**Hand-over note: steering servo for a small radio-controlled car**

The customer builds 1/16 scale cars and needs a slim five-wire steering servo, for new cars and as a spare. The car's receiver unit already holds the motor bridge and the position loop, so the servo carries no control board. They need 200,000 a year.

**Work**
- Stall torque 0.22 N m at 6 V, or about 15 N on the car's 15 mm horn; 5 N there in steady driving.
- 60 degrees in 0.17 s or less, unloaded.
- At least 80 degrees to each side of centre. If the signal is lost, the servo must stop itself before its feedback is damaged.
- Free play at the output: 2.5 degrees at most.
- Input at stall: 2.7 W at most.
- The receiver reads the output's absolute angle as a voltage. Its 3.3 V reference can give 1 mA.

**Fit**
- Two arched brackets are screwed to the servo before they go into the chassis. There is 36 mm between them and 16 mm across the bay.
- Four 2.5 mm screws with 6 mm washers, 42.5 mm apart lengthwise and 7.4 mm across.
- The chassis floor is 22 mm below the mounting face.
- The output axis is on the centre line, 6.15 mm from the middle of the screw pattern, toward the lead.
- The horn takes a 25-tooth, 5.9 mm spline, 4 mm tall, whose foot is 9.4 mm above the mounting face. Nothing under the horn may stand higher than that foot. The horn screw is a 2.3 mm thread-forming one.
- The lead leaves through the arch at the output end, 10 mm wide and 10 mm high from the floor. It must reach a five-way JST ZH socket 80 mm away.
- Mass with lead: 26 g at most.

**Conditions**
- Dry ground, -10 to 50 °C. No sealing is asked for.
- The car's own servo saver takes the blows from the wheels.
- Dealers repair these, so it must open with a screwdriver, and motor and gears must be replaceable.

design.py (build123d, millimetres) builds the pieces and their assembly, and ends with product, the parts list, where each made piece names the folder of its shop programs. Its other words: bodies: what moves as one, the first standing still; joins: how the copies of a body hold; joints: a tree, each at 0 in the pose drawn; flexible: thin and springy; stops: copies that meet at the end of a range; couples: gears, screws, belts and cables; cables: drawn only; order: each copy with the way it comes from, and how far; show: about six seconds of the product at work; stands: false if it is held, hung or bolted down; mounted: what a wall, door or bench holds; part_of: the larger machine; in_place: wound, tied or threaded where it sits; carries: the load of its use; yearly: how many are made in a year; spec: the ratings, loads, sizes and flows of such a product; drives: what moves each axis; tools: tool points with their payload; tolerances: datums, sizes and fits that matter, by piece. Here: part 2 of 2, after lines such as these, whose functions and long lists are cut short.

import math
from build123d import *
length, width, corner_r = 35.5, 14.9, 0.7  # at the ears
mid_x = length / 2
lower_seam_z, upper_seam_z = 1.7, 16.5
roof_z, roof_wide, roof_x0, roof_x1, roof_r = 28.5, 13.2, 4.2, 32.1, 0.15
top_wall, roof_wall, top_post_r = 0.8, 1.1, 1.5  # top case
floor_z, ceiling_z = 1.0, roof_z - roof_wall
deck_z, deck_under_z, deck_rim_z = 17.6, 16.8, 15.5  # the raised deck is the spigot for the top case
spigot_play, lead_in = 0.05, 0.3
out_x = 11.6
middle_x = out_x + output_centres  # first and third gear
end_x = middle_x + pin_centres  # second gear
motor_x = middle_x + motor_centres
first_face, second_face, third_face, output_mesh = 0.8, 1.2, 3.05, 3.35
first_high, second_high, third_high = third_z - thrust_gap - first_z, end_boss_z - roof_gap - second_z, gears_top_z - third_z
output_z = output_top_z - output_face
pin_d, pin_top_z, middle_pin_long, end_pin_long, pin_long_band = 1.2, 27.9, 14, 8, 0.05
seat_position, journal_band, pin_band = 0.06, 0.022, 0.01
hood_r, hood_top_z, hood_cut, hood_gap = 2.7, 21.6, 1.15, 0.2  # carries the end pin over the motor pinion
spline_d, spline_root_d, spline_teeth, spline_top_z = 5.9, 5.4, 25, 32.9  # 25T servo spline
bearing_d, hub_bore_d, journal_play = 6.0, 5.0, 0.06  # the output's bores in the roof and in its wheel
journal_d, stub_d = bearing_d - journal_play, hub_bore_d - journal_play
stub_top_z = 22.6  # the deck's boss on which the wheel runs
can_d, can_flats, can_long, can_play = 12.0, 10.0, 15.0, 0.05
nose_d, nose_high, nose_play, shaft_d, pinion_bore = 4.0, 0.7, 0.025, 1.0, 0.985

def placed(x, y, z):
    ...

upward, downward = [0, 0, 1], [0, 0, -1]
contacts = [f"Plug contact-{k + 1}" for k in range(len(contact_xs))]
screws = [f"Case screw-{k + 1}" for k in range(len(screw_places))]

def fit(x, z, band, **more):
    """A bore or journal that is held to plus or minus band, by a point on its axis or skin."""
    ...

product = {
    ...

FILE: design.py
    "order": [
        {"put": ["Middle case-1"]},
        {"put": ["Middle pin-1", "End pin-1"], "from": upward, "travel": 16},  # down to the floors of their seats
        {"group": "motor", "steps": [
            {"put": ["Motor-1", "Motor rotor-1"]},
            {"put": ["Motor pinion-1"], "from": upward, "travel": 4},
            {"put": ["Suppression capacitor-1"], "from": downward, "travel": 4},
        ]},
        # On the bench the ribbon, which comes with its plug on, is threaded through the grommet, then split and soldered to motor and potentiometer.
        {"put": ["Potentiometer-1", "Potentiometer shaft-1"], "from": downward, "travel": 28},
        {"put": ["@motor"], "from": downward, "travel": 22},
        {"put": ["Grommet-1"], "from": downward, "travel": 6},
        {"put": ["Plug-1", *contacts], "from": [-1, 0, 0], "travel": 10},
        # All of that holds by itself; the gears now drop on from above.
        {"put": ["First gear-1"], "from": upward, "travel": 12},
        {"put": ["Second gear-1"], "from": upward, "travel": 10},
        {"put": ["Output gear-1"], "from": upward, "travel": 10},  # the potentiometer backed from below and at mid-track, the lug midway between the stops
        {"put": ["Third gear-1"], "from": upward, "travel": 14},  # then teeth, pins and journal are greased
        {"put": ["Top case-1"], "from": upward, "travel": 18},
        {"put": ["Bottom cover-1"], "from": downward, "travel": 5},
        {"put": screws, "from": downward, "travel": 24},
        {"put": ["Twist tie-1"], "in_place": "tied"},  # packing: the buyer takes it off
    ],
    "show": [
        {"move": {"output": 45}, "seconds": 0.8},
        {"move": {"output": -45}, "seconds": 1.2},
        {"move": {"output": 85}, "seconds": 1.4},
        {"move": {"output": -85}, "seconds": 1.8},
        {"move": {"output": 0}, "seconds": 0.9},
    ],
    # The seats in deck and roof set the centres of all four meshes; with the running fits they set the backlash, 2.1 degrees at the output.
    "tolerances": {
        "Middle case": {"datums": [[mid_x, can_flats / 2, deck_z], [middle_x, 0, deck_rim_z], [out_x + stub_d / 2, 0, stub_top_z - 1]], "features": [
            fit(middle_x, deck_rim_z, pin_band, position=seat_position),
            fit(end_x, hood_top_z - 1, pin_band, position=seat_position),
            fit(motor_x, deck_under_z + nose_high / 2, journal_band, position=seat_position),
            fit(out_x + stub_d / 2, stub_top_z - 1, journal_band, position=seat_position),
        ]},
        "Top case": {"datums": [[mid_x, (width - top_wall) / 2, upper_seam_z], [middle_x, 0, ceiling_z], [out_x + bearing_d / 2, 0, roof_z]], "features": [
            fit(middle_x, ceiling_z, pin_band, position=seat_position),
            fit(end_x, pin_top_z - lead_in, pin_band, position=seat_position),
            fit(out_x + bearing_d / 2, roof_z, journal_band, position=seat_position),
        ]},
        "Output gear": {"features": [fit(hub_bore_d / 2, 1, journal_band), fit(journal_d / 2, roof_z - output_z, journal_band)]},
        "Third gear": {"features": [fit(0, third_high / 2, pin_band)]},
        "Second gear": {"features": [fit(0, second_high - third_face, pin_band)]},
        "First gear": {"features": [fit(0, first_high / 2, pin_band)]},
    },
    "tools": [{"on": "Output gear-1", "at": placed(out_x, 0, spline_top_z), "payload_kg": 0.5}],
    "carries": [{"on": ["Output gear-1"], "newtons": 15, "way": [0, 1, 0]}],  # the steering link on a 15 mm horn, at stall
    "spec": {"grams": 23.5, "volts": 6, "watts": 2.7, "use": "vehicle", "celsius": [-10, 50], "loads": [{"joint": "output", "newton_metres": 0.22}]},
}
